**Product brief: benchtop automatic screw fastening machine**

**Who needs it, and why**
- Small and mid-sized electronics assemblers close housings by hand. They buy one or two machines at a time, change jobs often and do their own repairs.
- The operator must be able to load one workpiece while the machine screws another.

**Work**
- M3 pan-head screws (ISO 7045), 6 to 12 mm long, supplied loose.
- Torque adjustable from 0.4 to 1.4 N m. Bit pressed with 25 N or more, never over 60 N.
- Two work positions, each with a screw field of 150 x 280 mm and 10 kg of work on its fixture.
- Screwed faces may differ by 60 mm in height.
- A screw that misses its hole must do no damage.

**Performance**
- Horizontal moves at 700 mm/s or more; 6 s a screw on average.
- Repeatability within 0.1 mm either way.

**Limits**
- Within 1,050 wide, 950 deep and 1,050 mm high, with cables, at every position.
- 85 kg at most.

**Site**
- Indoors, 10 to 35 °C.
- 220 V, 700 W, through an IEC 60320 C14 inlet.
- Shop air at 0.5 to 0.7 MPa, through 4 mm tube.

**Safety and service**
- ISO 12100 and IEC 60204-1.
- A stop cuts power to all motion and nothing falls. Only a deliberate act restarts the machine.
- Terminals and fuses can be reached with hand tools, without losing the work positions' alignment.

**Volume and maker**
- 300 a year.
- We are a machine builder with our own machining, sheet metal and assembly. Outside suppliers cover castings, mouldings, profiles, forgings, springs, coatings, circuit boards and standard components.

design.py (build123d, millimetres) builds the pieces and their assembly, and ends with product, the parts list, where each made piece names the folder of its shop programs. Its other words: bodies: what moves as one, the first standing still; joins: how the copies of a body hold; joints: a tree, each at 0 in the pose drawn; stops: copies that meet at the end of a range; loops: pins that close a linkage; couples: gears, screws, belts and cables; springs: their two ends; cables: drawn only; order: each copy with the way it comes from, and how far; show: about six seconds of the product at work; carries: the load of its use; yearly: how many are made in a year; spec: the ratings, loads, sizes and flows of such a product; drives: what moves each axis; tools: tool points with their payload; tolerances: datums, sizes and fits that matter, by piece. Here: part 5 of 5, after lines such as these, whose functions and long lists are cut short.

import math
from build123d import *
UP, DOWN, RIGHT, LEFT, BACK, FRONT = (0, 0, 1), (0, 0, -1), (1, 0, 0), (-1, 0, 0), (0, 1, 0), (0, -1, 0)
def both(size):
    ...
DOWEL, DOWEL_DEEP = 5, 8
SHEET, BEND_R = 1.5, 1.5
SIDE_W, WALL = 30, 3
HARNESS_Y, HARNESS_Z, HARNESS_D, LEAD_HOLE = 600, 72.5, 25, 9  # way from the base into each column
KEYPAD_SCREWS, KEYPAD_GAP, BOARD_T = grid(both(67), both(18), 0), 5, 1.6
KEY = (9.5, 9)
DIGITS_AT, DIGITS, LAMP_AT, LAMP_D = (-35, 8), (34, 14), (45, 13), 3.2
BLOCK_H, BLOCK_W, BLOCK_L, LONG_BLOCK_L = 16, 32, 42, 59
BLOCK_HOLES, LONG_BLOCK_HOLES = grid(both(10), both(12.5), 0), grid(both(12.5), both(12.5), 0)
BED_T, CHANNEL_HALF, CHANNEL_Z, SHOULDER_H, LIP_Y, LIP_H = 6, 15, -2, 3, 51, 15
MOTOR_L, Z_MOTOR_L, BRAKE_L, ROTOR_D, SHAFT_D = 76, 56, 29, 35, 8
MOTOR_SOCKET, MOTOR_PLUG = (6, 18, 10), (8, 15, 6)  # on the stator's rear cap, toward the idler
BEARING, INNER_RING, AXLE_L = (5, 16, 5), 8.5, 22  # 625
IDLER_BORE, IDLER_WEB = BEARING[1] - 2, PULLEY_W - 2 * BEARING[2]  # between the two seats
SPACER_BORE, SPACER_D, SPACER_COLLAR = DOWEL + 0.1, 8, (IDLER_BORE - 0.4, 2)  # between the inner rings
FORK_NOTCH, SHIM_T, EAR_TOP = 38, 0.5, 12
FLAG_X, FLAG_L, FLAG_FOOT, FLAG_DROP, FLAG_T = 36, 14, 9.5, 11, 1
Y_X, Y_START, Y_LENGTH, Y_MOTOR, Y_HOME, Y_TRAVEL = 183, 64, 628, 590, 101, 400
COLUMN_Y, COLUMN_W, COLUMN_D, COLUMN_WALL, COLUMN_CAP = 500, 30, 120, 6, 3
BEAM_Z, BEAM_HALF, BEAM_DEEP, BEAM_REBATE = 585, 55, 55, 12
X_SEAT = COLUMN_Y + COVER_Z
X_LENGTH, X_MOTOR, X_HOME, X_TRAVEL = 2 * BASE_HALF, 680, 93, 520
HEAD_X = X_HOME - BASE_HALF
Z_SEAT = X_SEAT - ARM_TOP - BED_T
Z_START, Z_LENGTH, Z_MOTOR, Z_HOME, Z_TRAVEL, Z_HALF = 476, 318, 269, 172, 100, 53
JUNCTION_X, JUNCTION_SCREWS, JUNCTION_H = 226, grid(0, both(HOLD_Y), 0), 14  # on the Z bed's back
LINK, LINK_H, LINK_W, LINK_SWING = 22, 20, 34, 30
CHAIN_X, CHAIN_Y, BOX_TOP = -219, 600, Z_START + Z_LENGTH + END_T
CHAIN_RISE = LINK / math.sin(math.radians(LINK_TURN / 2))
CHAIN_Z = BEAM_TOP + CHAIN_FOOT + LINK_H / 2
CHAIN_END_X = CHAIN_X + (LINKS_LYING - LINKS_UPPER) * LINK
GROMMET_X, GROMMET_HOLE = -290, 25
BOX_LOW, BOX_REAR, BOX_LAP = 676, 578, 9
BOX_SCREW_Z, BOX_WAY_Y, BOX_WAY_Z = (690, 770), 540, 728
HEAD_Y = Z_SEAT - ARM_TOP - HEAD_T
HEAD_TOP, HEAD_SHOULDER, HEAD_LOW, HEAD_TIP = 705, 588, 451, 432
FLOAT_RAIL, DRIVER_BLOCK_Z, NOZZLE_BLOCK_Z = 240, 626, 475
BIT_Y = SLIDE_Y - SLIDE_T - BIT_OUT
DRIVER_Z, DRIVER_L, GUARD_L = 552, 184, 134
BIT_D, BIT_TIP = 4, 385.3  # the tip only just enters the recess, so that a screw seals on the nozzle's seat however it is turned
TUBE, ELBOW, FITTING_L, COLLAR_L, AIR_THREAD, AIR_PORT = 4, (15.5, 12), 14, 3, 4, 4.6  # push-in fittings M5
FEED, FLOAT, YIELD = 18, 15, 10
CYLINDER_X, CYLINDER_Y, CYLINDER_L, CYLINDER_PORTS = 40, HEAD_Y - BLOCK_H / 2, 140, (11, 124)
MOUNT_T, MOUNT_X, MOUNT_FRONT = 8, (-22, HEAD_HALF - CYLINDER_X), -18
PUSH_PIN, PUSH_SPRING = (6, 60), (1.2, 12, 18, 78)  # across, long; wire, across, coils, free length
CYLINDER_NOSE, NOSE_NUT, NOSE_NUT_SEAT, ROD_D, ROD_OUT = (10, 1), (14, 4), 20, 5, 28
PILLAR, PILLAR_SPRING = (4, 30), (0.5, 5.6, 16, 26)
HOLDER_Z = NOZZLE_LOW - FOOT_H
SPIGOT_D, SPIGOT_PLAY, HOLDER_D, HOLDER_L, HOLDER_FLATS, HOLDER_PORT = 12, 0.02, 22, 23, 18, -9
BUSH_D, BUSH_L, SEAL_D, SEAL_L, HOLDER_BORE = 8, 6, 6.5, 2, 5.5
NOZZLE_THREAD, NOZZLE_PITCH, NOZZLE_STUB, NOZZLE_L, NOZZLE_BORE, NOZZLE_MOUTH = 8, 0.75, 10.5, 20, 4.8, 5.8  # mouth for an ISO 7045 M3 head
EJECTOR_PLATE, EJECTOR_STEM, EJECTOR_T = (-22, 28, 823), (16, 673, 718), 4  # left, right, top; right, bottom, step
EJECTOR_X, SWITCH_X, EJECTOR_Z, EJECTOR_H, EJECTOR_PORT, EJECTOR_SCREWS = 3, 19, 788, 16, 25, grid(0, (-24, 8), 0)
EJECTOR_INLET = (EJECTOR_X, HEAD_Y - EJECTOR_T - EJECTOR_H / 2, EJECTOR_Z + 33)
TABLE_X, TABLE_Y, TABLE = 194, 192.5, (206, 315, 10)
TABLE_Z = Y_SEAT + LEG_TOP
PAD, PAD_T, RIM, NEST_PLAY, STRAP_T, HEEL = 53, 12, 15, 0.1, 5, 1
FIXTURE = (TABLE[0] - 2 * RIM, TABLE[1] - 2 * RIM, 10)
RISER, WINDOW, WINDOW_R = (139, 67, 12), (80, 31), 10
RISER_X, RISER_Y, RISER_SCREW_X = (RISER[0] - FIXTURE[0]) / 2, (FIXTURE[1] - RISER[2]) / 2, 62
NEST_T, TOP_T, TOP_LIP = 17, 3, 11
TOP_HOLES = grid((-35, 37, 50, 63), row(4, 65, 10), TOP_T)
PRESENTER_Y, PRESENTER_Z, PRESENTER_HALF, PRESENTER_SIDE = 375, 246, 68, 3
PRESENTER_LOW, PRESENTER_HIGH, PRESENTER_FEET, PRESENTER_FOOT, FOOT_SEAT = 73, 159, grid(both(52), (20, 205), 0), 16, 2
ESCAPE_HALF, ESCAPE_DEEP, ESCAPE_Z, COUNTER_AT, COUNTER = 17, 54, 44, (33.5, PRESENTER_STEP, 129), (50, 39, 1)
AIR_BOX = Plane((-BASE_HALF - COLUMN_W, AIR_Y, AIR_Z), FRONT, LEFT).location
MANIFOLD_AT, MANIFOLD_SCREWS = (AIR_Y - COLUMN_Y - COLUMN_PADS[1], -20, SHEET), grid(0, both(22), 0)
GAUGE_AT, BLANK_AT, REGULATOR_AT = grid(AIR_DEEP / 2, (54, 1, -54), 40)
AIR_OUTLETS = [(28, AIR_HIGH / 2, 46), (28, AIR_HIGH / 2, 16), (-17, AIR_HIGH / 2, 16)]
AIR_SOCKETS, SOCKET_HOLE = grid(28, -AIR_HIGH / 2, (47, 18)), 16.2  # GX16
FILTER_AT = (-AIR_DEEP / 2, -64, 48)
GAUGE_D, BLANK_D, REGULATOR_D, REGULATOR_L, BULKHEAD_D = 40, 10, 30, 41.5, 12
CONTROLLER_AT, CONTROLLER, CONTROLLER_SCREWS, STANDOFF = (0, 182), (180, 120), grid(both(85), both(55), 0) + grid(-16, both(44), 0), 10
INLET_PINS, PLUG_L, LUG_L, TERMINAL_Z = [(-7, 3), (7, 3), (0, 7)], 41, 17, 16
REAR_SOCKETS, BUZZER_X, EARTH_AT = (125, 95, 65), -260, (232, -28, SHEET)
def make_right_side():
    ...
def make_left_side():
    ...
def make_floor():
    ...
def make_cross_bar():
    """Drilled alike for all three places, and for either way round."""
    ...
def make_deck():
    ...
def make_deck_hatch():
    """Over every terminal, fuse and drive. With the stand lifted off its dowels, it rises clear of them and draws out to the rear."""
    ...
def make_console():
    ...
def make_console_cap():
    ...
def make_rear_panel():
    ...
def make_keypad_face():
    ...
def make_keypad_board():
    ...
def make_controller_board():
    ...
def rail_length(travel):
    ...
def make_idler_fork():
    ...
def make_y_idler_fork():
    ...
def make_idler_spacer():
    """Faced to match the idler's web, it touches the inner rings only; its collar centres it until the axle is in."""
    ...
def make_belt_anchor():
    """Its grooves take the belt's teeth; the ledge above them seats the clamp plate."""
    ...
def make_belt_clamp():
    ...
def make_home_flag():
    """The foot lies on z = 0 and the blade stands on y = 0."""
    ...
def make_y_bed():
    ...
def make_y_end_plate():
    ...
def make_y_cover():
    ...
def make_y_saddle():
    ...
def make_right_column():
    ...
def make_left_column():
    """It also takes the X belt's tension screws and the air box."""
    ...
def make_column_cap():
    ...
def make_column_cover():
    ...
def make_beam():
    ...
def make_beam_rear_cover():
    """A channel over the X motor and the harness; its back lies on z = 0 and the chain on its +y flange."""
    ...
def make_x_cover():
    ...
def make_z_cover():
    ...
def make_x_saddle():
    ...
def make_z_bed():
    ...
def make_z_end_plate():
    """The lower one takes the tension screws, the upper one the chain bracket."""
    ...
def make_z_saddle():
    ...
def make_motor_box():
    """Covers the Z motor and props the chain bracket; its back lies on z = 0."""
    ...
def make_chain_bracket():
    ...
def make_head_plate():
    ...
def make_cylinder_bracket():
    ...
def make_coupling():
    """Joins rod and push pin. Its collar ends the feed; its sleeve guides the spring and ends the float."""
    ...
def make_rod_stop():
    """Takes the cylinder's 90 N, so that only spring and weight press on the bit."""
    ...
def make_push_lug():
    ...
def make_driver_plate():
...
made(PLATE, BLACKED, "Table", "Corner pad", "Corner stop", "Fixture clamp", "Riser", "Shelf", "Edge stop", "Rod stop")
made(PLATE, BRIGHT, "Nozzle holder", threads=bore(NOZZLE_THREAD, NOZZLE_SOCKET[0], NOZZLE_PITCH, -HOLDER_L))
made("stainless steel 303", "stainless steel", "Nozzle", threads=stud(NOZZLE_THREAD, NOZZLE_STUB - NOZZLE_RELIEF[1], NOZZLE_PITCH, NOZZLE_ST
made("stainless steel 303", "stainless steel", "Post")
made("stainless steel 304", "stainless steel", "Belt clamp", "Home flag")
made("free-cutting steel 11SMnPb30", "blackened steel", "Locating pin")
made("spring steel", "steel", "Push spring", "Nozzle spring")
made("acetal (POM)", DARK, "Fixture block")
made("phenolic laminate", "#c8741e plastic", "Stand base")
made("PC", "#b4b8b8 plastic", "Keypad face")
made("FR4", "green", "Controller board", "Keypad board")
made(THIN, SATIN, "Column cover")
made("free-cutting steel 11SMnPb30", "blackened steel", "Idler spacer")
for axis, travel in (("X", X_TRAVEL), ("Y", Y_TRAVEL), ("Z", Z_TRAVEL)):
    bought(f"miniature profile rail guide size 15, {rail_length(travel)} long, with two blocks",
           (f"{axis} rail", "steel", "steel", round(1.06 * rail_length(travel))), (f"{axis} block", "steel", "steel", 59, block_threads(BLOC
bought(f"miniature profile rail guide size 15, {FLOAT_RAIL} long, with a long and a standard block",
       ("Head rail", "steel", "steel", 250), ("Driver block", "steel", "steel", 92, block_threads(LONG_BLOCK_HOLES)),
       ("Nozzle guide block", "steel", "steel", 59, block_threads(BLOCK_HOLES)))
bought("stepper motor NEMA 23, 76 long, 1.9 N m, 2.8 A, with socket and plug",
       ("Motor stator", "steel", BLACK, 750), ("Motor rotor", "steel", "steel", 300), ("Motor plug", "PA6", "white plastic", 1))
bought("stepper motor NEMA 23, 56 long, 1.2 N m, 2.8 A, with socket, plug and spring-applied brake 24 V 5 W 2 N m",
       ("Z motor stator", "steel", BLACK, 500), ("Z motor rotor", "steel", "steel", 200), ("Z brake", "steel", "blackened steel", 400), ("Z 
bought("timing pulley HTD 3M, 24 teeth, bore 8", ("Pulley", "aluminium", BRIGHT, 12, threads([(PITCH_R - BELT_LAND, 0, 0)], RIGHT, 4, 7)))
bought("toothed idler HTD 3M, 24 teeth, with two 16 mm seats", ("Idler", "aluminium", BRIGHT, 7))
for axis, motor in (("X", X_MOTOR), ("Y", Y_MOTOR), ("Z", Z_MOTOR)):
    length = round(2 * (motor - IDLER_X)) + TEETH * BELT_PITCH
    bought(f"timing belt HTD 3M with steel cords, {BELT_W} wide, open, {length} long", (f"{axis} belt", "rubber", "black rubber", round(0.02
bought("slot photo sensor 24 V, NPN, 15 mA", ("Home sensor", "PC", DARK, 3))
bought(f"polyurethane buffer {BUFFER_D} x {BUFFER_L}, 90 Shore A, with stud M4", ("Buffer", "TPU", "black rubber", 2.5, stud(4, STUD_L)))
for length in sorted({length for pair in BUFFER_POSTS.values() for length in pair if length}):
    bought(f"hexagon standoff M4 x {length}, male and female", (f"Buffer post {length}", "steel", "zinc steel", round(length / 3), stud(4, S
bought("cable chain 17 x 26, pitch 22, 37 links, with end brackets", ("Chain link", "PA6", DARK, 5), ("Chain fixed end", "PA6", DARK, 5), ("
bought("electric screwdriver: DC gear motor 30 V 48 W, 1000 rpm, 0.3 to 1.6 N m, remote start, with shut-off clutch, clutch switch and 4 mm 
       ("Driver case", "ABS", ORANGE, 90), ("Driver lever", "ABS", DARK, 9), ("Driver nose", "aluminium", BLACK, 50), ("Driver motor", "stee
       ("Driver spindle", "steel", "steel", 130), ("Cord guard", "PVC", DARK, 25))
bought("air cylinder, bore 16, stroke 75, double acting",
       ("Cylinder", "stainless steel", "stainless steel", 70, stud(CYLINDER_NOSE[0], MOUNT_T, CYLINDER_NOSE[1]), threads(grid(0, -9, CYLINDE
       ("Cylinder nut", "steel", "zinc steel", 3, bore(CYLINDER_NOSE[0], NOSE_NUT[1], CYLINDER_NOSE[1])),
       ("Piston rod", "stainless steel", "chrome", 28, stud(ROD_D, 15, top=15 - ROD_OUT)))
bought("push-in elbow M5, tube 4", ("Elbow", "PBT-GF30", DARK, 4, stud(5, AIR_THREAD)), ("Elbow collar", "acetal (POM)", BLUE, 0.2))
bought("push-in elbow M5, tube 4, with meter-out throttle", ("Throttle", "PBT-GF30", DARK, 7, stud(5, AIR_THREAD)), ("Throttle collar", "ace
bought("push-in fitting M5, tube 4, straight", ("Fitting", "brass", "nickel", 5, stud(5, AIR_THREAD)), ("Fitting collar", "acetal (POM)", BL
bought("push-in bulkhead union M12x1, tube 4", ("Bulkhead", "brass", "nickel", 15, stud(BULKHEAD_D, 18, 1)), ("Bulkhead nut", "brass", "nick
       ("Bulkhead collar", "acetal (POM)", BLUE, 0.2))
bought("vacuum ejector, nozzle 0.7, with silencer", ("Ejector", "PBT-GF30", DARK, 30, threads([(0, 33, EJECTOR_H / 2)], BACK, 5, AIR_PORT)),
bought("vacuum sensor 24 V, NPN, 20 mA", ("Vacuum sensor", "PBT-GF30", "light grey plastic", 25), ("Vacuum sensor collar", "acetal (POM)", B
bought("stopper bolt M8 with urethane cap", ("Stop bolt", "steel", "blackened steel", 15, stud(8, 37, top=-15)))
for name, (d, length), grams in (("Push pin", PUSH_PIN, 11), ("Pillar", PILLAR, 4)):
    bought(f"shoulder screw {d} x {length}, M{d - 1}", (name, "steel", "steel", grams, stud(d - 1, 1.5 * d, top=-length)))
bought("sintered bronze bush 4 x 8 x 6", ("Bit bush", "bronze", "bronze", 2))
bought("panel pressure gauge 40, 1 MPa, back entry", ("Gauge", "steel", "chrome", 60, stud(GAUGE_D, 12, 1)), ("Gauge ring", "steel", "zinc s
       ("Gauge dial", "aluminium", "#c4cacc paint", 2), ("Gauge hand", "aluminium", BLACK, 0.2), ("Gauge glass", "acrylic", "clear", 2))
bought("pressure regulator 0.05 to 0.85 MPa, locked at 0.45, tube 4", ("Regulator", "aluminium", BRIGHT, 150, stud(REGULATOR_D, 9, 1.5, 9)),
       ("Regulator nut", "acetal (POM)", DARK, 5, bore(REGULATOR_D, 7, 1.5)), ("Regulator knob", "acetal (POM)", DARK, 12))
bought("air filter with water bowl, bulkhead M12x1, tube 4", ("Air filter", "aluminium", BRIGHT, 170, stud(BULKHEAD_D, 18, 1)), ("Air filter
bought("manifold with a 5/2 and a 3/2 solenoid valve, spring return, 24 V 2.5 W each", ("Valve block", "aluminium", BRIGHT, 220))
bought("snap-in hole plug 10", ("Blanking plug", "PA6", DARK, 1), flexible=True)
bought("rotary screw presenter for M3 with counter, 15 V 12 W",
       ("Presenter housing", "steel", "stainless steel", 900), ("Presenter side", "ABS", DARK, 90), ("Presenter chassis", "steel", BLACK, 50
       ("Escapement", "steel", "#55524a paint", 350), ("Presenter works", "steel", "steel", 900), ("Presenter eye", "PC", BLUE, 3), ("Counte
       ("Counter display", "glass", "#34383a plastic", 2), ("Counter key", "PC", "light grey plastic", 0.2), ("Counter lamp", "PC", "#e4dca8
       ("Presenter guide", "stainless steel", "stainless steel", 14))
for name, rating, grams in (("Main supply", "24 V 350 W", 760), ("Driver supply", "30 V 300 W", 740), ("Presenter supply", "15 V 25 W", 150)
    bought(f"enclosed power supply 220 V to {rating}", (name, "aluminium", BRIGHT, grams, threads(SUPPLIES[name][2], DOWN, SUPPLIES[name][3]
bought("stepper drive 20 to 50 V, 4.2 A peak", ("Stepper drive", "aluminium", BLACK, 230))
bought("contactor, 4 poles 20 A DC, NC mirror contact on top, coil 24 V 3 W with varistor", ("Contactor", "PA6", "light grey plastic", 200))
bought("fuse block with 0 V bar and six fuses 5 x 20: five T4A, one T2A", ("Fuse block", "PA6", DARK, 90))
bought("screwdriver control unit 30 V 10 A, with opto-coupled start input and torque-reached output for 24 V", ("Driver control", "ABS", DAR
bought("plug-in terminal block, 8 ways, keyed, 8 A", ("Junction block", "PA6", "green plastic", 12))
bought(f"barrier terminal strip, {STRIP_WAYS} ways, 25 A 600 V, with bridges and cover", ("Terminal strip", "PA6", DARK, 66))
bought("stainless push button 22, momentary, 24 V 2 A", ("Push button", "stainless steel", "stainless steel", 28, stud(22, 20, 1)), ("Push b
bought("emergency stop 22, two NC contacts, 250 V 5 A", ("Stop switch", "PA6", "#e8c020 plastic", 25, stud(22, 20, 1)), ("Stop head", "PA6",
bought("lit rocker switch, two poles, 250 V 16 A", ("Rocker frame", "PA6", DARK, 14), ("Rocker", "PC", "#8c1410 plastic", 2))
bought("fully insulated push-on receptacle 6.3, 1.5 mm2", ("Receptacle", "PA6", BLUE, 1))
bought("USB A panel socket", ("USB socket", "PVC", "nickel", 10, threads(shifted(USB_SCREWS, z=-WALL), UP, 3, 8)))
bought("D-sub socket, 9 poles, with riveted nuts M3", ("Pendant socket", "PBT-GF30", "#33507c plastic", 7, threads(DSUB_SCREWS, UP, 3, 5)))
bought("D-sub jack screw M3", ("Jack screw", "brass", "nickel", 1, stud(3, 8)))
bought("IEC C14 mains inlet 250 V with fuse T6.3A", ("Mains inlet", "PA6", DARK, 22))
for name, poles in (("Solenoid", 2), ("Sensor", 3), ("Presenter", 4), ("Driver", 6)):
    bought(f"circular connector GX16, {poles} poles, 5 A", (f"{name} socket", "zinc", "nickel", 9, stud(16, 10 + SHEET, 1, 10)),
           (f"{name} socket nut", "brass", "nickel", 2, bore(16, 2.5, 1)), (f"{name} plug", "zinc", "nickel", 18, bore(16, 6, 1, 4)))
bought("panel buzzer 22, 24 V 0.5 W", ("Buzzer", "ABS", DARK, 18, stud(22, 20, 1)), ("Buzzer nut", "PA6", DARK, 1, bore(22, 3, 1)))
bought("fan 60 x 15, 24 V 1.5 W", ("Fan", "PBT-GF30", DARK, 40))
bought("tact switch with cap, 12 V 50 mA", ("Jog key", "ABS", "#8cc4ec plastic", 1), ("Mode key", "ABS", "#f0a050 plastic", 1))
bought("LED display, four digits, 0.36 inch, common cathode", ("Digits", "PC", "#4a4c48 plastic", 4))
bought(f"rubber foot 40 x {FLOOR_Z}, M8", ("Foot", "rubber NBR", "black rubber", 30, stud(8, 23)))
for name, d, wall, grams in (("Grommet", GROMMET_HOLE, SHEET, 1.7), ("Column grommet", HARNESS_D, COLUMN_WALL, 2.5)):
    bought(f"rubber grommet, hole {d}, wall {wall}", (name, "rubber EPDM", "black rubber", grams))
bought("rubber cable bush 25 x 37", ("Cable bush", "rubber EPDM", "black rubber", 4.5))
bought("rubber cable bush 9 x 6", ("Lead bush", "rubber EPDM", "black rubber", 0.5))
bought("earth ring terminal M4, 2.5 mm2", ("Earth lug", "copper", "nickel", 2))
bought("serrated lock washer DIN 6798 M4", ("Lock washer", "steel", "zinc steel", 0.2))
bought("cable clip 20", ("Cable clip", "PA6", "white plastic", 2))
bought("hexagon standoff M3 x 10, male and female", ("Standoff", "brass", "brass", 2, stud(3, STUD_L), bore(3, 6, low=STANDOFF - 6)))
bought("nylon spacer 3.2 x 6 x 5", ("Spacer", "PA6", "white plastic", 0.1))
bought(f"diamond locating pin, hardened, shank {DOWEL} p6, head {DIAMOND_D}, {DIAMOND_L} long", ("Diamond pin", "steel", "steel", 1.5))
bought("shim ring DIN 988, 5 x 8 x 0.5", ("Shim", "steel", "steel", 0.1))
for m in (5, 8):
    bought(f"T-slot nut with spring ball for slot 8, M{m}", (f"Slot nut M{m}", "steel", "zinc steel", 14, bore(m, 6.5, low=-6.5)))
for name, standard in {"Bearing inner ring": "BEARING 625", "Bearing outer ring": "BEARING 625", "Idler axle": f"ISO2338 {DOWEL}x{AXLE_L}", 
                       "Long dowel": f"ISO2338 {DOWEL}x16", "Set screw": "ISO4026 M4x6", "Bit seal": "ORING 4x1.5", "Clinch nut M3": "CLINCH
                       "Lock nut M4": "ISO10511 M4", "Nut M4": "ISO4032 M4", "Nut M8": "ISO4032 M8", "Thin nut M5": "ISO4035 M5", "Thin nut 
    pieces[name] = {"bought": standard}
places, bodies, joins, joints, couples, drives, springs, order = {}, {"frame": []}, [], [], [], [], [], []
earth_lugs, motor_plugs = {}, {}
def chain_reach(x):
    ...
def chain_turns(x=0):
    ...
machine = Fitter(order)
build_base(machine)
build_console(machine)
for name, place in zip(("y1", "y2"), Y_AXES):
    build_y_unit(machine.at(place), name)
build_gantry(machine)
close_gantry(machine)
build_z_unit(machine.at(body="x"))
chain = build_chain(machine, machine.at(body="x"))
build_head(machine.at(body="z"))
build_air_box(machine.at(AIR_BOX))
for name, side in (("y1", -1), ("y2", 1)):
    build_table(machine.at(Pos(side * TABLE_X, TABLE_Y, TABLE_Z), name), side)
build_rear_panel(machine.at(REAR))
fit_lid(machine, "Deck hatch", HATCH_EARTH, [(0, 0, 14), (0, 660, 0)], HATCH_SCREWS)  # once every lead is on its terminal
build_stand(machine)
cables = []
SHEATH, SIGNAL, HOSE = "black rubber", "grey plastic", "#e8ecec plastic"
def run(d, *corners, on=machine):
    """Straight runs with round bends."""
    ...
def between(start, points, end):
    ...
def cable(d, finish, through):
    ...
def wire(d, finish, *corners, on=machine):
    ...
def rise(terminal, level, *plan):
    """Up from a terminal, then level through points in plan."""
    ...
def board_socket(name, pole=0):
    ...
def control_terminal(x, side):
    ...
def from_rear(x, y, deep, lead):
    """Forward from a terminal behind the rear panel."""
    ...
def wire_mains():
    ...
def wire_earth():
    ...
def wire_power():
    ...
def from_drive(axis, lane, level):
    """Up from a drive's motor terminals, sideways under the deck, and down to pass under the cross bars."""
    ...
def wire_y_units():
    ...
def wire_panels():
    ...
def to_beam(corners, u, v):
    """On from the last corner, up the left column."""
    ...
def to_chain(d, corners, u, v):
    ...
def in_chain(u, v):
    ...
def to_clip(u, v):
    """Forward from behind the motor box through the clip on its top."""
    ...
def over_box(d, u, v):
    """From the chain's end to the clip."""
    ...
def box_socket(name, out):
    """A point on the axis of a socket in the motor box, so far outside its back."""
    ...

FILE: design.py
def wire_gantry():
    """Three cables run through the chain; they end on a plug, a socket and the junction at the motor box."""
    plug, sensor_x = motor_plugs["x"].point(), HEAD_X - FLAG_X
    wire(6, SHEATH, *to_beam(from_drive("x", -222, HARNESS_Z + 2.5), 3.5, -2.5), (-240, HARNESS_Y + 3.5, BEAM_Z - 2.5), (-180, *plug[1:]), plug)
    lead = to_beam(rise(board_socket("x home"), HARNESS_Z + 1, (-100, 222), (-278, 222)), -8.5, -1)
    wire(3, SIGNAL, *lead, (sensor_x, lead[-1][1], BEAM_Z), (sensor_x, X_SEAT - CHANNEL_Z, BEAM_Z))

    carriage, junction_y, junction_z = machine.at(body="x"), Z_SEAT + BED_T + JUNCTION_H, Z_START + JUNCTION_X
    _, plug_y, plug_z = motor_plugs["z"].point(MOTOR_PLUG[0] / 2)
    for d, finish, start, u, v, (dy, dz), ends in (
            (6, SHEATH, from_drive("z", -234, HARNESS_Z - 3.5), 3.5, 3.5, (-4, 3), [(HEAD_X + 30, plug_y, plug_z), (HEAD_X + MOTOR_PLUG[1] / 2, plug_y, plug_z)]),
            (7, SHEATH, rise(control_terminal(-15, 1), 89, (-20, 556), (-262, 556)), -4, 3.5, (4, 3), [box_socket("Driver", -42), box_socket("Driver", -14)]),
            (5, SIGNAL, rise(board_socket("head"), HARNESS_Z + 2.5, (-100, 228), (-246, 228)), -2.5, -2.5, (0, -5),
             [(HEAD_X + 38, junction_y + 20, junction_z), (HEAD_X + 11, junction_y + 20, junction_z), (HEAD_X + 11, junction_y, junction_z)])):
        y, z, level = BOX_WAY_Y + dy, BOX_WAY_Z + dz, CHAIN_Z + CHAIN_RISE - v
        drop = [(CHAIN_END_X + 3, CHAIN_Y + u, level), (CHAIN_END_X - 18, CHAIN_Y + u, level), (CHAIN_END_X - 24, CHAIN_Y + u, level - 38), (CHAIN_END_X - 32, y, z)]
        cable(d, finish, to_chain(d, start, u, v) + in_chain(u, v) + run(d, *drop, (HEAD_X + 40, y, z), *ends, on=carriage))

    sensor_z, (x, y, _) = Z_START + Z_HOME + FLAG_X, box_socket("Sensor", -55)
    for corners, way in (([(HEAD_X, Z_SEAT - CHANNEL_Z, sensor_z), (HEAD_X, junction_y + 16, sensor_z), (HEAD_X, junction_y + 16, junction_z)], 0),
                         ([(HEAD_X - 13, 560, Z_START + Z_MOTOR - 25), (HEAD_X - 13, 560, junction_z - 4), (HEAD_X - 6, y, junction_z - 4)], -6),
                         ([box_socket("Sensor", -14), box_socket("Sensor", -55), (x, y, junction_z), (HEAD_X - 12, y, junction_z)], -12)):
        wire(3, SIGNAL, *corners, (HEAD_X + way, junction_y, corners[-1][2]), on=carriage)

    guard, clip = [["float", [HEAD_X, BIT_Y, DRIVER_Z + DRIVER_L + GUARD_L], list(DOWN)]], to_clip(-4, 3.5)
    lead = run(7, box_socket("Driver", PLUG_L), box_socket("Driver", PLUG_L + 30), (clip[0][0], BOX_REAR + PLUG_L + 30, clip[0][2]), clip[1], on=carriage)
    cable(7, SHEATH, between(lead, [("x", -348, 472, 847), ("z", -360, 440, 903), ("z", -318, 410, 931), ("float", -281, 395, 913)], guard))
    sensor, clip = [["z", [HEAD_X + SWITCH_X, HEAD_Y - EJECTOR_T - EJECTOR_H / 2, EJECTOR_Z + 31], list(DOWN)]], to_clip(-3.5, -2.3)
    lead = run(3, box_socket("Sensor", PLUG_L), box_socket("Sensor", PLUG_L + 14), (clip[0][0], BOX_REAR + PLUG_L + 14, clip[0][2]), clip[1], on=carriage)
    cable(3, "light grey plastic", between(lead, [("x", -352, 478, 840), ("z", -345, 452, 878), ("z", -285, 436, 888)], sensor))

def pipe_air():
    box, shoulder = machine.at(AIR_BOX), HEAD_TOP + MOUNT_T
    mouth = ELBOW[0] + COLLAR_L
    low, high = ([["z", [HEAD_X + CYLINDER_X, CYLINDER_Y - 9 - ELBOW[1], shoulder + z + mouth], list(DOWN)]] for z in CYLINDER_PORTS)
    ejector = [["z", machine.at(Pos(EJECTOR_INLET)).point(HEAD_X, 0, FITTING_L + COLLAR_L), list(DOWN)]]
    for (x, y, z), port, arch, u, v, loop, end in zip(
            AIR_OUTLETS, (-38, -28, -18), ([(-415, 535, 694), (-362, 585, 716)], [(-392, 540, 688), (-355, 588, 708)], [(-390, 578, 686), (-350, 602, 700)]),
            (-8, 8, 10), (-2.3, -2.3, 3.5),
            ([("x", -345, 480, 845), ("z", -356, 450, 897), ("z", -314, 425, 926), ("z", -258, 412, 910)],
             [("x", -350, 490, 822), ("z", -370, 460, 855), ("z", -289, 415, 888), ("z", -212, 398, 845), ("z", -205, 403, 794)],
             [("x", -350, 486, 846), ("z", -364, 458, 905), ("z", -322, 438, 934), ("z", -278, 428, 910)]), (high, low, ejector)):
        over_gauge = [(port, 81, z), (x, 81, z)] if x > 0 else [(x, 70, z)]
        wire(TUBE, HOSE, (port, 8, 10), (port, 35, 10), *over_gauge, (x, y - 18, z), on=box)
        entry = [["frame", [CHAIN_X - 35, CHAIN_Y + u, CHAIN_Z + v], list(RIGHT)]]
        lead = between([["frame", box.point(x, y + 6 + COLLAR_L, z), list(UP)]], [("frame", *p) for p in (*arch, (-300, CHAIN_Y + u, 678))], entry)
        cable(TUBE, HOSE, between(lead + in_chain(u, v) + over_box(TUBE, u, v), loop, end))

    (front, y, z), back = REGULATOR_AT, REGULATOR_AT[0] - REGULATOR_L
    wire(TUBE, HOSE, (FILTER_AT[0] + 18, *FILTER_AT[1:]), (back, *FILTER_AT[1:]), on=box)
    wire(TUBE, HOSE, (back, y + 10, z + 8), (0, y + 10, z + 8), (0, GAUGE_AT[1], z), (front - 36, GAUGE_AT[1], z), on=box)
    wire(TUBE, HOSE, (front - 28, y + 20, z), (front - 28, -10, z), (front - 28, -10, 10), (MANIFOLD_AT[0] + 18, -10, 10), on=box)
    for (x, y, z), coil, socket_x, shift in zip(AIR_SOCKETS, (-28.5, -11.5), REAR_SOCKETS, (0, 14)):
        wire(3, SIGNAL, (x, y + 14, z), (x, y + 26, z), (6, y + 26, z), (6, coil, 56), (MANIFOLD_AT[0] + 11, coil, 56), on=box)
        plug = [["frame", from_rear(socket_x, 0, -PLUG_L, 0)[0], list(FRONT)]]
        droop = [(-428 + shift, 528, 315), (-421 + shift, 560, 227), (-410 + shift / 2, 625, 130), (-375, 735 + shift, 60), (-200, 795 + shift, 55)]
        cable(6.5, SHEATH, between([["frame", box.point(x, y - PLUG_L, z), list(DOWN)]], [("frame", *p) for p in droop], plug))

    # The nozzle's two tubes bow forward, which gives them slack for the whole feed
    for x, side, lane, bow in ((EJECTOR_X, -1, -228, -266), (SWITCH_X, 1, -222, -238)):
        port = [["z", [HEAD_X + x, HEAD_Y - EJECTOR_T - EJECTOR_H - 8 - COLLAR_L, EJECTOR_Z + EJECTOR_PORT], list(FRONT)]]
        elbow = [["nozzle", [HEAD_X + side * (HOLDER_FLATS / 2 + ELBOW[1]), BIT_Y - mouth, HOLDER_Z + HOLDER_PORT], list(BACK)]]
        cable(TUBE, HOSE, between(port, [("z", lane - 10, 380, 800), ("z", lane, 335, 710), ("float", lane + 4, 315, 605), ("float", lane - 7, 315, 524), ("nozzle", bow, 335, 445)], elbow))


for lay in (wire_mains, wire_earth, wire_power, wire_y_units, wire_panels, wire_gantry, pipe_air):
    lay()


# ================================================================ at work
def traverse(start, end):
    count, rest = math.ceil(abs(end - start) / (LINK / 2)), chain_turns()
    stations = [start + (end - start) * (k + 1) / count for k in range(count)]
    return [{"move": {"x": round(chain_reach(x) - chain_reach(0), 3), **{name: round(turn - rest[name], 4) for name, turn in chain_turns(x).items()}},
             "seconds": 0.02, "steady": True} for x in stations]


def plunge(face, turns, deep=0):
    """Down until the nozzle stands on a face; the bit turns and drives so deep; up again."""
    drop = face + 0.3 + FEED - (HOLDER_Z - HOLDER_L - NOZZLE_L)
    return [{"move": {"z": drop, "feed": FEED}, "seconds": 0.25}, {"move": {"z": drop - deep, "nozzle": deep, "bit": 360 * turns}, "seconds": 0.3, "steady": True},
            {"move": {"z": drop, "nozzle": 0}, "seconds": 0.05}, {"move": {"z": 0, "feed": 0}, "seconds": 0.25}]


def show():
    hole_x, hole_y, _ = TOP_HOLES[4]
    pick, (feed_left, feed_right) = -HEAD_X, (BIT_Y - TABLE_Y - side * hole_y for side in both(1))
    left, right = (side * (TABLE_X + RISER_X + hole_x) - HEAD_X for side in both(1))
    disc_top, fixture_top = PRESENTER_Z + PRESENTER_LOW + 3, TABLE_Z + TABLE[2] + PAD_T + FIXTURE[2] + RISER[1] + NEST_T + TOP_T
    work_top = fixture_top + 30  # shown on work 30 mm high
    return [{"move": {"y1": feed_left}, "seconds": 0.6}, *traverse(0, pick), *plunge(disc_top, 1), *traverse(pick, left), *plunge(work_top, 5, 8),
            *traverse(left, pick), {"move": {"y1": 0, "y2": feed_right}, "seconds": 0.6}, *plunge(disc_top, 6), *traverse(pick, right), *plunge(work_top, 10, 8),
            *traverse(right, X_TRAVEL - 0.5), {"move": {"y2": 0}, "seconds": 0.6}]


if __name__ == "__main__":
    assembly = Compound(children=[
        *[place * piece for piece in [make_left_side()] for place in places["Left side"]],  # Left side
        *[place * piece for piece in [make_right_side()] for place in places["Right side"]],  # Right side
        *[place * piece for piece in [make_console()] for place in places["Console"]],  # Console
        *[place * piece for piece in [make_left_column()] for place in places["Left column"]],  # Left column
        *[place * piece for piece in [make_right_column()] for place in places["Right column"]],  # Right column
        *[place * piece for piece in [make_beam()] for place in places["Beam"]],  # Beam
        *[place * piece for piece in [make_x_cover()] for place in places["X cover"]],  # X cover
        *[place * piece for piece in [make_x_saddle()] for place in places["X saddle"]],  # X saddle
        *[place * piece for piece in [make_y_bed()] for place in places["Y bed"]],  # Y bed
        *[place * piece for piece in [make_y_cover()] for place in places["Y cover"]],  # Y cover
        *[place * piece for piece in [make_y_saddle()] for place in places["Y saddle"]],  # Y saddle
        *[place * piece for piece in [make_z_bed()] for place in places["Z bed"]],  # Z bed
        *[place * piece for piece in [make_z_cover()] for place in places["Z cover"]],  # Z cover
        *[place * piece for piece in [make_z_saddle()] for place in places["Z saddle"]],  # Z saddle
        *[place * piece for piece in [make_console_cap()] for place in places["Console cap"]],  # Console cap
        *[place * piece for piece in [make_rear_panel()] for place in places["Rear panel"]],  # Rear panel
        *[place * piece for piece in [make_beam_rear_cover()] for place in places["Beam rear cover"]],  # Beam rear cover
        *[place * piece for piece in [make_motor_box()] for place in places["Motor box"]],  # Motor box
        *[place * piece for piece in [make_air_box()] for place in places["Air box"]],  # Air box
        *[place * piece for piece in [make_air_box_lid()] for place in places["Air box lid"]],  # Air box lid
        *[place * piece for piece in [make_column_cap()] for place in places["Column cap"]],  # Column cap
        *[place * piece for piece in [make_column_cover()] for place in places["Column cover"]],  # Column cover
        *[place * piece for piece in [make_chain_bracket()] for place in places["Chain bracket"]],  # Chain bracket
        *[place * piece for piece in [make_floor()] for place in places["Floor"]],  # Floor
        *[place * piece for piece in [make_deck()] for place in places["Deck"]],  # Deck
        *[place * piece for piece in [make_deck_hatch()] for place in places["Deck hatch"]],  # Deck hatch
        *[place * piece for piece in [make_fixture_top()] for place in places["Fixture top"]],  # Fixture top
        *[place * piece for piece in [make_cross_bar()] for place in places["Cross bar"]],  # Cross bar
        *[place * piece for piece in [make_y_end_plate()] for place in places["Y end plate"]],  # Y end plate
        *[place * piece for piece in [make_idler_fork()] for place in places["Idler fork"]],  # Idler fork
        *[place * piece for piece in [make_y_idler_fork()] for place in places["Y idler fork"]],  # Y idler fork
        *[place * piece for piece in [make_idler_spacer()] for place in places["Idler spacer"]],  # Idler spacer
        *[place * piece for piece in [make_belt_anchor()] for place in places["Belt anchor"]],  # Belt anchor
        *[place * piece for piece in [make_fixture_base()] for place in places["Fixture base"]],  # Fixture base
        *[place * piece for piece in [make_coupling()] for place in places["Coupling"]],  # Coupling
        *[place * piece for piece in [make_z_end_plate()] for place in places["Z end plate"]],  # Z end plate
        *[place * piece for piece in [make_head_plate()] for place in places["Head plate"]],  # Head plate
        *[place * piece for piece in [make_cylinder_bracket()] for place in places["Cylinder bracket"]],  # Cylinder bracket
        *[place * piece for piece in [make_push_lug()] for place in places["Push lug"]],  # Push lug
        *[place * piece for piece in [make_driver_plate()] for place in places["Driver plate"]],  # Driver plate
        *[place * piece for piece in [make_driver_seat()] for place in places["Driver seat"]],  # Driver seat
        *[place * piece for piece in [make_driver_cap()] for place in places["Driver cap"]],  # Driver cap
        *[place * piece for piece in [make_stop_block()] for place in places["Stop block"]],  # Stop block
        *[place * piece for piece in [make_nozzle_slide()] for place in places["Nozzle slide"]],  # Nozzle slide
        *[place * piece for piece in [make_nozzle_block()] for place in places["Nozzle block"]],  # Nozzle block
        *[place * piece for piece in [make_ejector_plate()] for place in places["Ejector plate"]],  # Ejector plate
        *[place * piece for piece in [make_table()] for place in places["Table"]],  # Table
        *[place * piece for piece in [make_corner_pad()] for place in places["Corner pad"]],  # Corner pad
        *[place * piece for piece in [make_corner_stop()] for place in places["Corner stop"]],  # Corner stop
        *[place * piece for piece in [make_fixture_clamp()] for place in places["Fixture clamp"]],  # Fixture clamp
        *[place * piece for piece in [make_riser()] for place in places["Riser"]],  # Riser
        *[place * piece for piece in [make_shelf()] for place in places["Shelf"]],  # Shelf
        *[place * piece for piece in [make_edge_stop()] for place in places["Edge stop"]],  # Edge stop
        *[place * piece for piece in [make_rod_stop()] for place in places["Rod stop"]],  # Rod stop
        *[place * piece for piece in [make_nozzle_holder()] for place in places["Nozzle holder"]],  # Nozzle holder
        *[place * piece for piece in [make_nozzle()] for place in places["Nozzle"]],  # Nozzle
        *[place * piece for piece in [make_post()] for place in places["Post"]],  # Post
        *[place * piece for piece in [make_belt_clamp()] for place in places["Belt clamp"]],  # Belt clamp
        *[place * piece for piece in [make_home_flag()] for place in places["Home flag"]],  # Home flag
        *[place * piece for piece in [make_locating_pin()] for place in places["Locating pin"]],  # Locating pin
        *[place * piece for piece in [make_push_spring()] for place in places["Push spring"]],  # Push spring
        *[place * piece for piece in [make_nozzle_spring()] for place in places["Nozzle spring"]],  # Nozzle spring
        *[place * piece for piece in [make_fixture_block()] for place in places["Fixture block"]],  # Fixture block
        *[place * piece for piece in [make_stand_base()] for place in places["Stand base"]],  # Stand base
        *[place * piece for piece in [make_keypad_face()] for place in places["Keypad face"]],  # Keypad face
        *[place * piece for piece in [make_controller_board()] for place in places["Controller board"]],  # Controller board
        *[place * piece for piece in [make_keypad_board()] for place in places["Keypad board"]],  # Keypad board
        *[place * piece for piece in [make_rail(rail_length(X_TRAVEL))] for place in places["X rail"]],  # X rail
        *[place * piece for piece in [make_block(BLOCK_L, BLOCK_HOLES)] for place in places["X block"]],  # X block
        *[place * piece for piece in [make_rail(rail_length(Y_TRAVEL))] for place in places["Y rail"]],  # Y rail
        *[place * piece for piece in [make_block(BLOCK_L, BLOCK_HOLES)] for place in places["Y block"]],  # Y block
        *[place * piece for piece in [make_rail(rail_length(Z_TRAVEL))] for place in places["Z rail"]],  # Z rail
        *[place * piece for piece in [make_block(BLOCK_L, BLOCK_HOLES)] for place in places["Z block"]],  # Z block
        *[place * piece for piece in [make_rail(FLOAT_RAIL)] for place in places["Head rail"]],  # Head rail
        *[place * piece for piece in [make_block(LONG_BLOCK_L, LONG_BLOCK_HOLES)] for place in places["Driver block"]],  # Driver block
        *[place * piece for piece in [make_block(BLOCK_L, BLOCK_HOLES)] for place in places["Nozzle guide block"]],  # Nozzle guide block
        *[place * piece for piece in [make_stator(MOTOR_L)] for place in places["Motor stator"]],  # Motor stator
        *[place * piece for piece in [make_rotor(MOTOR_L)] for place in places["Motor rotor"]],  # Motor rotor
        *[place * piece for piece in [make_motor_plug()] for place in places["Motor plug"]],  # Motor plug
        *[place * piece for piece in [make_stator(Z_MOTOR_L)] for place in places["Z motor stator"]],  # Z motor stator
        *[place * piece for piece in [make_rotor(Z_MOTOR_L)] for place in places["Z motor rotor"]],  # Z motor rotor
        *[place * piece for piece in [make_motor_plug()] for place in places["Z motor plug"]],  # Z motor plug
        *[place * piece for piece in [make_ring(12, 56, BRAKE_L)] for place in places["Z brake"]],  # Z brake
        *[place * piece for piece in [make_pulley()] for place in places["Pulley"]],  # Pulley
        *[place * piece for piece in [make_idler()] for place in places["Idler"]],  # Idler
        *[place * piece for piece in [make_belt(X_MOTOR, X_HOME)] for place in places["X belt"]],  # X belt
        *[place * piece for piece in [make_belt(Y_MOTOR, Y_HOME)] for place in places["Y belt"]],  # Y belt
        *[place * piece for piece in [make_belt(Z_MOTOR, Z_HOME)] for place in places["Z belt"]],  # Z belt
        *[place * piece for piece in [make_home_sensor()] for place in places["Home sensor"]],  # Home sensor
        *[place * piece for piece in [make_buffer()] for place in places["Buffer"]],  # Buffer
        *[place * piece for piece in [make_standoff(4, 7, 20)] for place in places["Buffer post 20"]],  # Buffer post 20
        *[place * piece for piece in [make_standoff(4, 7, 30)] for place in places["Buffer post 30"]],  # Buffer post 30
        *[place * piece for piece in [make_standoff(4, 7, 45)] for place in places["Buffer post 45"]],  # Buffer post 45
        *[place * piece for piece in [make_standoff(4, 7, 75)] for place in places["Buffer post 75"]],  # Buffer post 75
        *[place * piece for piece in [make_chain_link()] for place in places["Chain link"]],  # Chain link
        *[place * piece for piece in [make_chain_end(-1)] for place in places["Chain fixed end"]],  # Chain fixed end
        *[place * piece for piece in [make_chain_end(1)] for place in places["Chain moving end"]],  # Chain moving end
        *[place * piece for piece in [make_driver_case()] for place in places["Driver case"]],  # Driver case
        *[place * piece for piece in [make_driver_lever()] for place in places["Driver lever"]],  # Driver lever
        *[place * piece for piece in [make_driver_nose()] for place in places["Driver nose"]],  # Driver nose
        *[place * piece for piece in [make_driver_motor()] for place in places["Driver motor"]],  # Driver motor
        *[place * piece for piece in [make_driver_spindle()] for place in places["Driver spindle"]],  # Driver spindle
        *[place * piece for piece in [make_cord_guard()] for place in places["Cord guard"]],  # Cord guard
        *[place * piece for piece in [make_cylinder()] for place in places["Cylinder"]],  # Cylinder
        *[place * piece for piece in [make_nut(CYLINDER_NOSE[0], *NOSE_NUT)] for place in places["Cylinder nut"]],  # Cylinder nut
        *[place * piece for piece in [make_piston_rod()] for place in places["Piston rod"]],  # Piston rod
        *[place * piece for piece in [make_elbow()] for place in places["Elbow"]],  # Elbow
        *[place * piece for piece in [make_collar()] for place in places["Elbow collar"]],  # Elbow collar
        *[place * piece for piece in [make_elbow(throttle=True)] for place in places["Throttle"]],  # Throttle
        *[place * piece for piece in [make_collar()] for place in places["Throttle collar"]],  # Throttle collar
        *[place * piece for piece in [make_fitting()] for place in places["Fitting"]],  # Fitting
        *[place * piece for piece in [make_collar()] for place in places["Fitting collar"]],  # Fitting collar
        *[place * piece for piece in [make_bulkhead()] for place in places["Bulkhead"]],  # Bulkhead
        *[place * piece for piece in [make_nut(BULKHEAD_D, 14, 4)] for place in places["Bulkhead nut"]],  # Bulkhead nut
        *[place * piece for piece in [make_collar()] for place in places["Bulkhead collar"]],  # Bulkhead collar
        *[place * piece for piece in [make_ejector()] for place in places["Ejector"]],  # Ejector
        *[place * piece for piece in [make_collar()] for place in places["Ejector collar"]],  # Ejector collar
        *[place * piece for piece in [make_vacuum_sensor()] for place in places["Vacuum sensor"]],  # Vacuum sensor
        *[place * piece for piece in [make_collar()] for place in places["Vacuum sensor collar"]],  # Vacuum sensor collar
        *[place * piece for piece in [make_stop_bolt()] for place in places["Stop bolt"]],  # Stop bolt
        *[place * piece for piece in [make_shoulder_screw(*PUSH_PIN)] for place in places["Push pin"]],  # Push pin
        *[place * piece for piece in [make_shoulder_screw(*PILLAR)] for place in places["Pillar"]],  # Pillar
        *[place * piece for piece in [make_ring(BIT_D, BUSH_D + 0.03, BUSH_L)] for place in places["Bit bush"]],  # Bit bush
        *[place * piece for piece in [make_gauge()] for place in places["Gauge"]],  # Gauge
        *[place * piece for piece in [make_ring(GAUGE_D, 46, 4)] for place in places["Gauge ring"]],  # Gauge ring
        *[place * piece for piece in [make_gauge_dial()] for place in places["Gauge dial"]],  # Gauge dial
        *[place * piece for piece in [make_gauge_hand()] for place in places["Gauge hand"]],  # Gauge hand
        *[place * piece for piece in [make_gauge_glass()] for place in places["Gauge glass"]],  # Gauge glass
        *[place * piece for piece in [make_regulator()] for place in places["Regulator"]],  # Regulator
        *[place * piece for piece in [make_regulator_nut()] for place in places["Regulator nut"]],  # Regulator nut
        *[place * piece for piece in [make_regulator_knob()] for place in places["Regulator knob"]],  # Regulator knob
        *[place * piece for piece in [make_air_filter()] for place in places["Air filter"]],  # Air filter
        *[place * piece for piece in [make_nut(BULKHEAD_D, 14, 4)] for place in places["Air filter nut"]],  # Air filter nut
        *[place * piece for piece in [make_valve_block()] for place in places["Valve block"]],  # Valve block
        *[place * piece for piece in [make_blanking_plug()] for place in places["Blanking plug"]],  # Blanking plug
        *[place * piece for piece in [make_presenter_housing()] for place in places["Presenter housing"]],  # Presenter housing
        *[place * piece for piece in [make_presenter_side()] for place in places["Presenter side"]],  # Presenter side
        *[place * piece for piece in [make_presenter_chassis()] for place in places["Presenter chassis"]],  # Presenter chassis
        *[place * piece for piece in [make_escapement()] for place in places["Escapement"]],  # Escapement
        *[place * piece for piece in [make_presenter_works()] for place in places["Presenter works"]],  # Presenter works
        *[place * piece for piece in [make_presenter_guide()] for place in places["Presenter guide"]],  # Presenter guide
        *[place * piece for piece in [make_pad((14, 8, 7))] for place in places["Presenter eye"]],  # Presenter eye
        *[place * piece for piece in [make_pad(COUNTER, 3)] for place in places["Counter"]],  # Counter
        *[place * piece for piece in [make_pad((33, 15, 0.5))] for place in places["Counter display"]],  # Counter display
        *[place * piece for piece in [make_round_key(8)] for place in places["Counter key"]],  # Counter key
        *[place * piece for piece in [make_round_key(4)] for place in places["Counter lamp"]],  # Counter lamp
        *[place * piece for piece in [make_supply("Main supply")] for place in places["Main supply"]],  # Main supply
        *[place * piece for piece in [make_supply("Driver supply")] for place in places["Driver supply"]],  # Driver supply
        *[place * piece for piece in [make_supply("Presenter supply")] for place in places["Presenter supply"]],  # Presenter supply
        *[place * piece for piece in [make_stepper_drive()] for place in places["Stepper drive"]],  # Stepper drive
        *[place * piece for piece in [make_contactor()] for place in places["Contactor"]],  # Contactor
        *[place * piece for piece in [make_fuse_block()] for place in places["Fuse block"]],  # Fuse block
        *[place * piece for piece in [make_driver_control()] for place in places["Driver control"]],  # Driver control
        *[place * piece for piece in [make_junction_block()] for place in places["Junction block"]],  # Junction block
        *[place * piece for piece in [make_terminal_strip()] for place in places["Terminal strip"]],  # Terminal strip
        *[place * piece for piece in [make_push_button()] for place in places["Push button"]],  # Push button
        *[place * piece for piece in [make_nut(22, 25, 3)] for place in places["Push button nut"]],  # Push button nut
        *[place * piece for piece in [make_stop_switch()] for place in places["Stop switch"]],  # Stop switch
        *[place * piece for piece in [make_stop_head()] for place in places["Stop head"]],  # Stop head
        *[place * piece for piece in [make_nut(22, 25, 3)] for place in places["Stop nut"]],  # Stop nut
        *[place * piece for piece in [make_rocker_frame()] for place in places["Rocker frame"]],  # Rocker frame
        *[place * piece for piece in [make_rocker()] for place in places["Rocker"]],  # Rocker
        *[place * piece for piece in [make_receptacle()] for place in places["Receptacle"]],  # Receptacle
        *[place * piece for piece in [make_usb_socket()] for place in places["USB socket"]],  # USB socket
        *[place * piece for piece in [make_pendant_socket()] for place in places["Pendant socket"]],  # Pendant socket
        *[place * piece for piece in [make_jack_screw()] for place in places["Jack screw"]],  # Jack screw
        *[place * piece for piece in [make_inlet()] for place in places["Mains inlet"]],  # Mains inlet
        *[place * piece for piece in [make_round_socket()] for place in places["Solenoid socket"]],  # Solenoid socket
        *[place * piece for piece in [make_nut(16, 18, 2.5)] for place in places["Solenoid socket nut"]],  # Solenoid socket nut
        *[place * piece for piece in [make_round_plug()] for place in places["Solenoid plug"]],  # Solenoid plug
        *[place * piece for piece in [make_round_socket()] for place in places["Presenter socket"]],  # Presenter socket
        *[place * piece for piece in [make_nut(16, 18, 2.5)] for place in places["Presenter socket nut"]],  # Presenter socket nut
        *[place * piece for piece in [make_round_plug()] for place in places["Presenter plug"]],  # Presenter plug
        *[place * piece for piece in [make_round_socket()] for place in places["Driver socket"]],  # Driver socket
        *[place * piece for piece in [make_nut(16, 18, 2.5)] for place in places["Driver socket nut"]],  # Driver socket nut
        *[place * piece for piece in [make_round_plug()] for place in places["Driver plug"]],  # Driver plug
        *[place * piece for piece in [make_round_socket()] for place in places["Sensor socket"]],  # Sensor socket
        *[place * piece for piece in [make_nut(16, 18, 2.5)] for place in places["Sensor socket nut"]],  # Sensor socket nut
        *[place * piece for piece in [make_round_plug()] for place in places["Sensor plug"]],  # Sensor plug
        *[place * piece for piece in [make_buzzer()] for place in places["Buzzer"]],  # Buzzer
        *[place * piece for piece in [make_nut(22, 25, 3)] for place in places["Buzzer nut"]],  # Buzzer nut
        *[place * piece for piece in [make_fan()] for place in places["Fan"]],  # Fan
        *[place * piece for piece in [make_pad((*KEY, 10.5))] for place in places["Jog key"]],  # Jog key
        *[place * piece for piece in [make_pad((*KEY, 10.5))] for place in places["Mode key"]],  # Mode key
        *[place * piece for piece in [make_pad((*DIGITS, 8.5))] for place in places["Digits"]],  # Digits
        *[place * piece for piece in [make_foot()] for place in places["Foot"]],  # Foot
        *[place * piece for piece in [make_grommet(GROMMET_HOLE, SHEET)] for place in places["Grommet"]],  # Grommet
        *[place * piece for piece in [make_grommet(HARNESS_D, COLUMN_WALL)] for place in places["Column grommet"]],  # Column grommet
        *[place * piece for piece in [make_cable_bush(HARNESS_D, SIDE_W + COLUMN_WALL + 1)] for place in places["Cable bush"]],  # Cable bush
        *[place * piece for piece in [make_cable_bush(LEAD_HOLE, 2 * WALL)] for place in places["Lead bush"]],  # Lead bush
        *[place * piece for piece in [make_earth_lug()] for place in places["Earth lug"]],  # Earth lug
        *[place * piece for piece in [make_ring(4.3, 8, 0.5)] for place in places["Lock washer"]],  # Lock washer
        *[place * piece for piece in [make_cable_clip()] for place in places["Cable clip"]],  # Cable clip
        *[place * piece for piece in [make_standoff(3, 5.5, STANDOFF)] for place in places["Standoff"]],  # Standoff
        *[place * piece for piece in [make_ring(3.2, 6, KEYPAD_GAP)] for place in places["Spacer"]],  # Spacer
        *[place * piece for piece in [make_ring(DOWEL + 0.1, 8, SHIM_T)] for place in places["Shim"]],  # Shim
        *[place * piece for piece in [make_slot_nut(5)] for place in places["Slot nut M5"]],  # Slot nut M5
        *[place * piece for piece in [make_slot_nut(8)] for place in places["Slot nut M8"]],  # Slot nut M8
        *[place * piece for piece in [make_ring(BEARING[0], INNER_RING, BEARING[2])] for place in places["Bearing inner ring"]],  # Bearing inner ring
        *[place * piece for piece in [make_ring(INNER_RING + 0.1, *BEARING[1:])] for place in places["Bearing outer ring"]],  # Bearing outer ring
        *[place * piece for piece in [make_dowel(AXLE_L)] for place in places["Idler axle"]],  # Idler axle
        *[place * piece for piece in [make_dowel(12)] for place in places["Dowel"]],  # Dowel
        *[place * piece for piece in [make_dowel(16)] for place in places["Long dowel"]],  # Long dowel
        *[place * piece for piece in [make_diamond_pin()] for place in places["Diamond pin"]],  # Diamond pin
        *[place * piece for piece in [make_set_screw()] for place in places["Set screw"]],  # Set screw
        *[place * piece for piece in [make_o_ring()] for place in places["Bit seal"]],  # Bit seal
        *[place * piece for piece in [make_clinch_nut(3)] for place in places["Clinch nut M3"]],  # Clinch nut M3
        *[place * piece for piece in [make_clinch_nut(4)] for place in places["Clinch nut M4"]],  # Clinch nut M4
        *[place * piece for piece in [make_lock_nut(3, 5.5)] for place in places["Lock nut M3"]],  # Lock nut M3
        *[place * piece for piece in [make_lock_nut(4, 7)] for place in places["Lock nut M4"]],  # Lock nut M4
        *[place * piece for piece in [make_nut(4, 7, 3.2)] for place in places["Nut M4"]],  # Nut M4
        *[place * piece for piece in [make_nut(8, 13, 6.8)] for place in places["Nut M8"]],  # Nut M8
        *[place * piece for piece in [make_nut(5, 8, 2.5)] for place in places["Thin nut M5"]],  # Thin nut M5
        *[place * piece for piece in [make_nut(8, 13, 4)] for place in places["Thin nut M8"]],  # Thin nut M8
        *[place * piece for piece in [make_button_screw(3, 6)] for place in places["Button screw M3x6"]],  # Button screw M3x6
        *[place * piece for piece in [make_button_screw(3, 8)] for place in places["Button screw M3x8"]],  # Button screw M3x8
        *[place * piece for piece in [make_button_screw(3, 10)] for place in places["Button screw M3x10"]],  # Button screw M3x10
        *[place * piece for piece in [make_button_screw(3, 12)] for place in places["Button screw M3x12"]],  # Button screw M3x12
        *[place * piece for piece in [make_button_screw(3, 16)] for place in places["Button screw M3x16"]],  # Button screw M3x16
        *[place * piece for piece in [make_button_screw(4, 6)] for place in places["Button screw M4x6"]],  # Button screw M4x6
        *[place * piece for piece in [make_button_screw(4, 8)] for place in places["Button screw M4x8"]],  # Button screw M4x8
        *[place * piece for piece in [make_button_screw(4, 10)] for place in places["Button screw M4x10"]],  # Button screw M4x10
        *[place * piece for piece in [make_button_screw(4, 12)] for place in places["Button screw M4x12"]],  # Button screw M4x12
        *[place * piece for piece in [make_button_screw(4, 16)] for place in places["Button screw M4x16"]],  # Button screw M4x16
        *[place * piece for piece in [make_button_screw(4, 25)] for place in places["Button screw M4x25"]],  # Button screw M4x25
        *[place * piece for piece in [make_button_screw(5, 12)] for place in places["Button screw M5x12"]],  # Button screw M5x12
        *[place * piece for piece in [make_button_screw(5, 16)] for place in places["Button screw M5x16"]],  # Button screw M5x16
        *[place * piece for piece in [make_button_screw(5, 20)] for place in places["Button screw M5x20"]],  # Button screw M5x20
        *[place * piece for piece in [make_cap_screw(3, 6)] for place in places["Cap screw M3x6"]],  # Cap screw M3x6
        *[place * piece for piece in [make_cap_screw(3, 8)] for place in places["Cap screw M3x8"]],  # Cap screw M3x8
        *[place * piece for piece in [make_cap_screw(3, 10)] for place in places["Cap screw M3x10"]],  # Cap screw M3x10
        *[place * piece for piece in [make_cap_screw(3, 12)] for place in places["Cap screw M3x12"]],  # Cap screw M3x12
        *[place * piece for piece in [make_cap_screw(3, 16)] for place in places["Cap screw M3x16"]],  # Cap screw M3x16
        *[place * piece for piece in [make_cap_screw(3, 20)] for place in places["Cap screw M3x20"]],  # Cap screw M3x20
        *[place * piece for piece in [make_cap_screw(4, 10)] for place in places["Cap screw M4x10"]],  # Cap screw M4x10
        *[place * piece for piece in [make_cap_screw(4, 12)] for place in places["Cap screw M4x12"]],  # Cap screw M4x12
        *[place * piece for piece in [make_cap_screw(4, 16)] for place in places["Cap screw M4x16"]],  # Cap screw M4x16
        *[place * piece for piece in [make_cap_screw(4, 20)] for place in places["Cap screw M4x20"]],  # Cap screw M4x20
        *[place * piece for piece in [make_cap_screw(4, 25)] for place in places["Cap screw M4x25"]],  # Cap screw M4x25
        *[place * piece for piece in [make_cap_screw(4, 35)] for place in places["Cap screw M4x35"]],  # Cap screw M4x35
        *[place * piece for piece in [make_cap_screw(5, 16)] for place in places["Cap screw M5x16"]],  # Cap screw M5x16
        *[place * piece for piece in [make_cap_screw(5, 20)] for place in places["Cap screw M5x20"]],  # Cap screw M5x20
        *[place * piece for piece in [make_cap_screw(5, 35)] for place in places["Cap screw M5x35"]],  # Cap screw M5x35
        *[place * piece for piece in [make_cap_screw(8, 16)] for place in places["Cap screw M8x16"]],  # Cap screw M8x16
        *[place * piece for piece in [make_cap_screw(8, 20)] for place in places["Cap screw M8x20"]],  # Cap screw M8x20

        *[place * piece for piece in [make_countersunk_screw(3, 8)] for place in places["Countersunk screw M3x8"]],  # Countersunk screw M3x8
        *[place * piece for piece in [make_countersunk_screw(3, 10)] for place in places["Countersunk screw M3x10"]],  # Countersunk screw M3x10
        *[place * piece for piece in [make_countersunk_screw(3, 12)] for place in places["Countersunk screw M3x12"]],  # Countersunk screw M3x12
        *[place * piece for piece in [make_countersunk_screw(3, 30)] for place in places["Countersunk screw M3x30"]],  # Countersunk screw M3x30
        *[place * piece for piece in [make_countersunk_screw(4, 12)] for place in places["Countersunk screw M4x12"]],  # Countersunk screw M4x12
    ])

product = {
    "name": "Twin-table screwdriving robot",
    "yearly": 300,
    "pieces": pieces,
    "bodies": bodies,
    "joins": joins,
    "joints": joints,
    "stops": [{"joint": "feed", "at": 0, "between": ["Piston rod-1", "Cylinder-1"]}, {"joint": "feed", "at": FEED, "between": ["Coupling-1", "Rod stop-1"]},
              {"joint": "float", "at": 0, "between": ["Push lug-1", "Push pin-1"]}, {"joint": "float", "at": FLOAT, "between": ["Push lug-1", "Coupling-1"]},
              {"joint": "nozzle", "at": 0, "between": ["Nozzle slide-1", "Pillar-1"]}, {"joint": "nozzle", "at": YIELD, "between": ["Nozzle slide-1", "Driver plate-1"]}],
    "loops": [{"between": [chain[-1].body, "x"], "at": chain[-1].point(LINK), "axis": list(BACK)}],
    "couples": couples,
    "springs": springs,
    "drives": drives,
    "tools": [{"on": "Driver spindle-1", "at": [HEAD_X, BIT_Y, BIT_TIP], "payload_kg": 0.01},
              *[{"on": f"Table-{k}", "at": [x, TABLE_Y, TABLE_Z + TABLE[2]], "payload_kg": 10} for k, x in enumerate(both(TABLE_X), 1)]],
    # Rails
    #   220 V, fuse T6.3A: inlet > two-pole rocker > mains strip > three supplies; earth: inlet > stud on the rear panel > strip >
    #     supplies, floor, both sides, console, deck, hatch and beam.
    #   24 V, 14.6 A (main supply): T2A > controller, 1 A with all its loads; contactor > four T4A > four stepper drives, 2 A each at most, on 2 x 0.5 mm2.
    #   30 V, 10 A (driver supply): contactor > T4A > control unit > screwdriver, 1.6 A running and 8.5 A for a moment at 1.6 N m.
    #   15 V, 1.7 A (presenter supply): contactor > rear socket 3 > presenter, 0.8 A.
    #   5 V, 1 A (converter on the controller): processor, keypad, step and direction, and 0.5 A for a memory stick.
    #   RUN, 24 V: stop contact 1 > reset button or the contactor's holding pole > RUN > coil > stop contact 2 > 0 V. Either contact drops the contactor,
    #     and only the reset button brings it back; its mirror contact tells the processor of a welded pole. Sockets "stop", "reset", "contactor".
    # Loads and inputs
    #   Motors, 2.8 A, on 4 x 0.75 mm2 from their drives (4.2 A peak): Y1 and Y2 under the deck; X and Z up the left column, Z on through the chain.
    #   Z brake, 0.2 A on RUN: "head" > chain > junction block. A comparator drops it when RUN falls under 21 V, while the drives still hold.
    #   Screwdriver: "driver" > start input and torque output of the control unit > chain > socket on the motor box. Its lever is out of use.
    #   Feed valve, 0.1 A on RUN, so that a stop lifts the bit, and vacuum valve, 0.1 A: "valves" > rear sockets 1, 2 > air box. Buzzer and fan: their own outputs.
    #   Home sensors: "y1 home", "y2 home", "x home"; Z home and vacuum sensor: junction block > "head". Screw ready: "presenter". Four buttons: "buttons".
    "cables": cables,
    "order": order,
    "show": show(),
    "tolerances": {"Idler spacer": {"datums": [[SPACER_D / 2 - 0.5, 0, -IDLER_WEB / 2]], "features": [{"at": [SPACER_D / 2 - 0.5, 0, IDLER_WEB / 2], "place": 0.02}]}},
    "carries": [{"on": [f"Fixture top-{k}"], "newtons": 100} for k in (1, 2)],
    "spec": {"grams": 69000, "volts": 220, "watts": 700,
             "loads": [{"on": "Driver spindle-1", "newtons": 50, "way": list(UP), "at": [HEAD_X, BIT_Y, BIT_TIP]}],
             # The ejector draws through the nozzle, 0.6 bar below the room's pressure
             "flows": [{"of": "air", "bar": 0.6, "in": [HEAD_X, BIT_Y, BIT_TIP - 0.7], "out": [HEAD_X - HOLDER_FLATS / 2, BIT_Y, HOLDER_Z + HOLDER_PORT]}]},
}
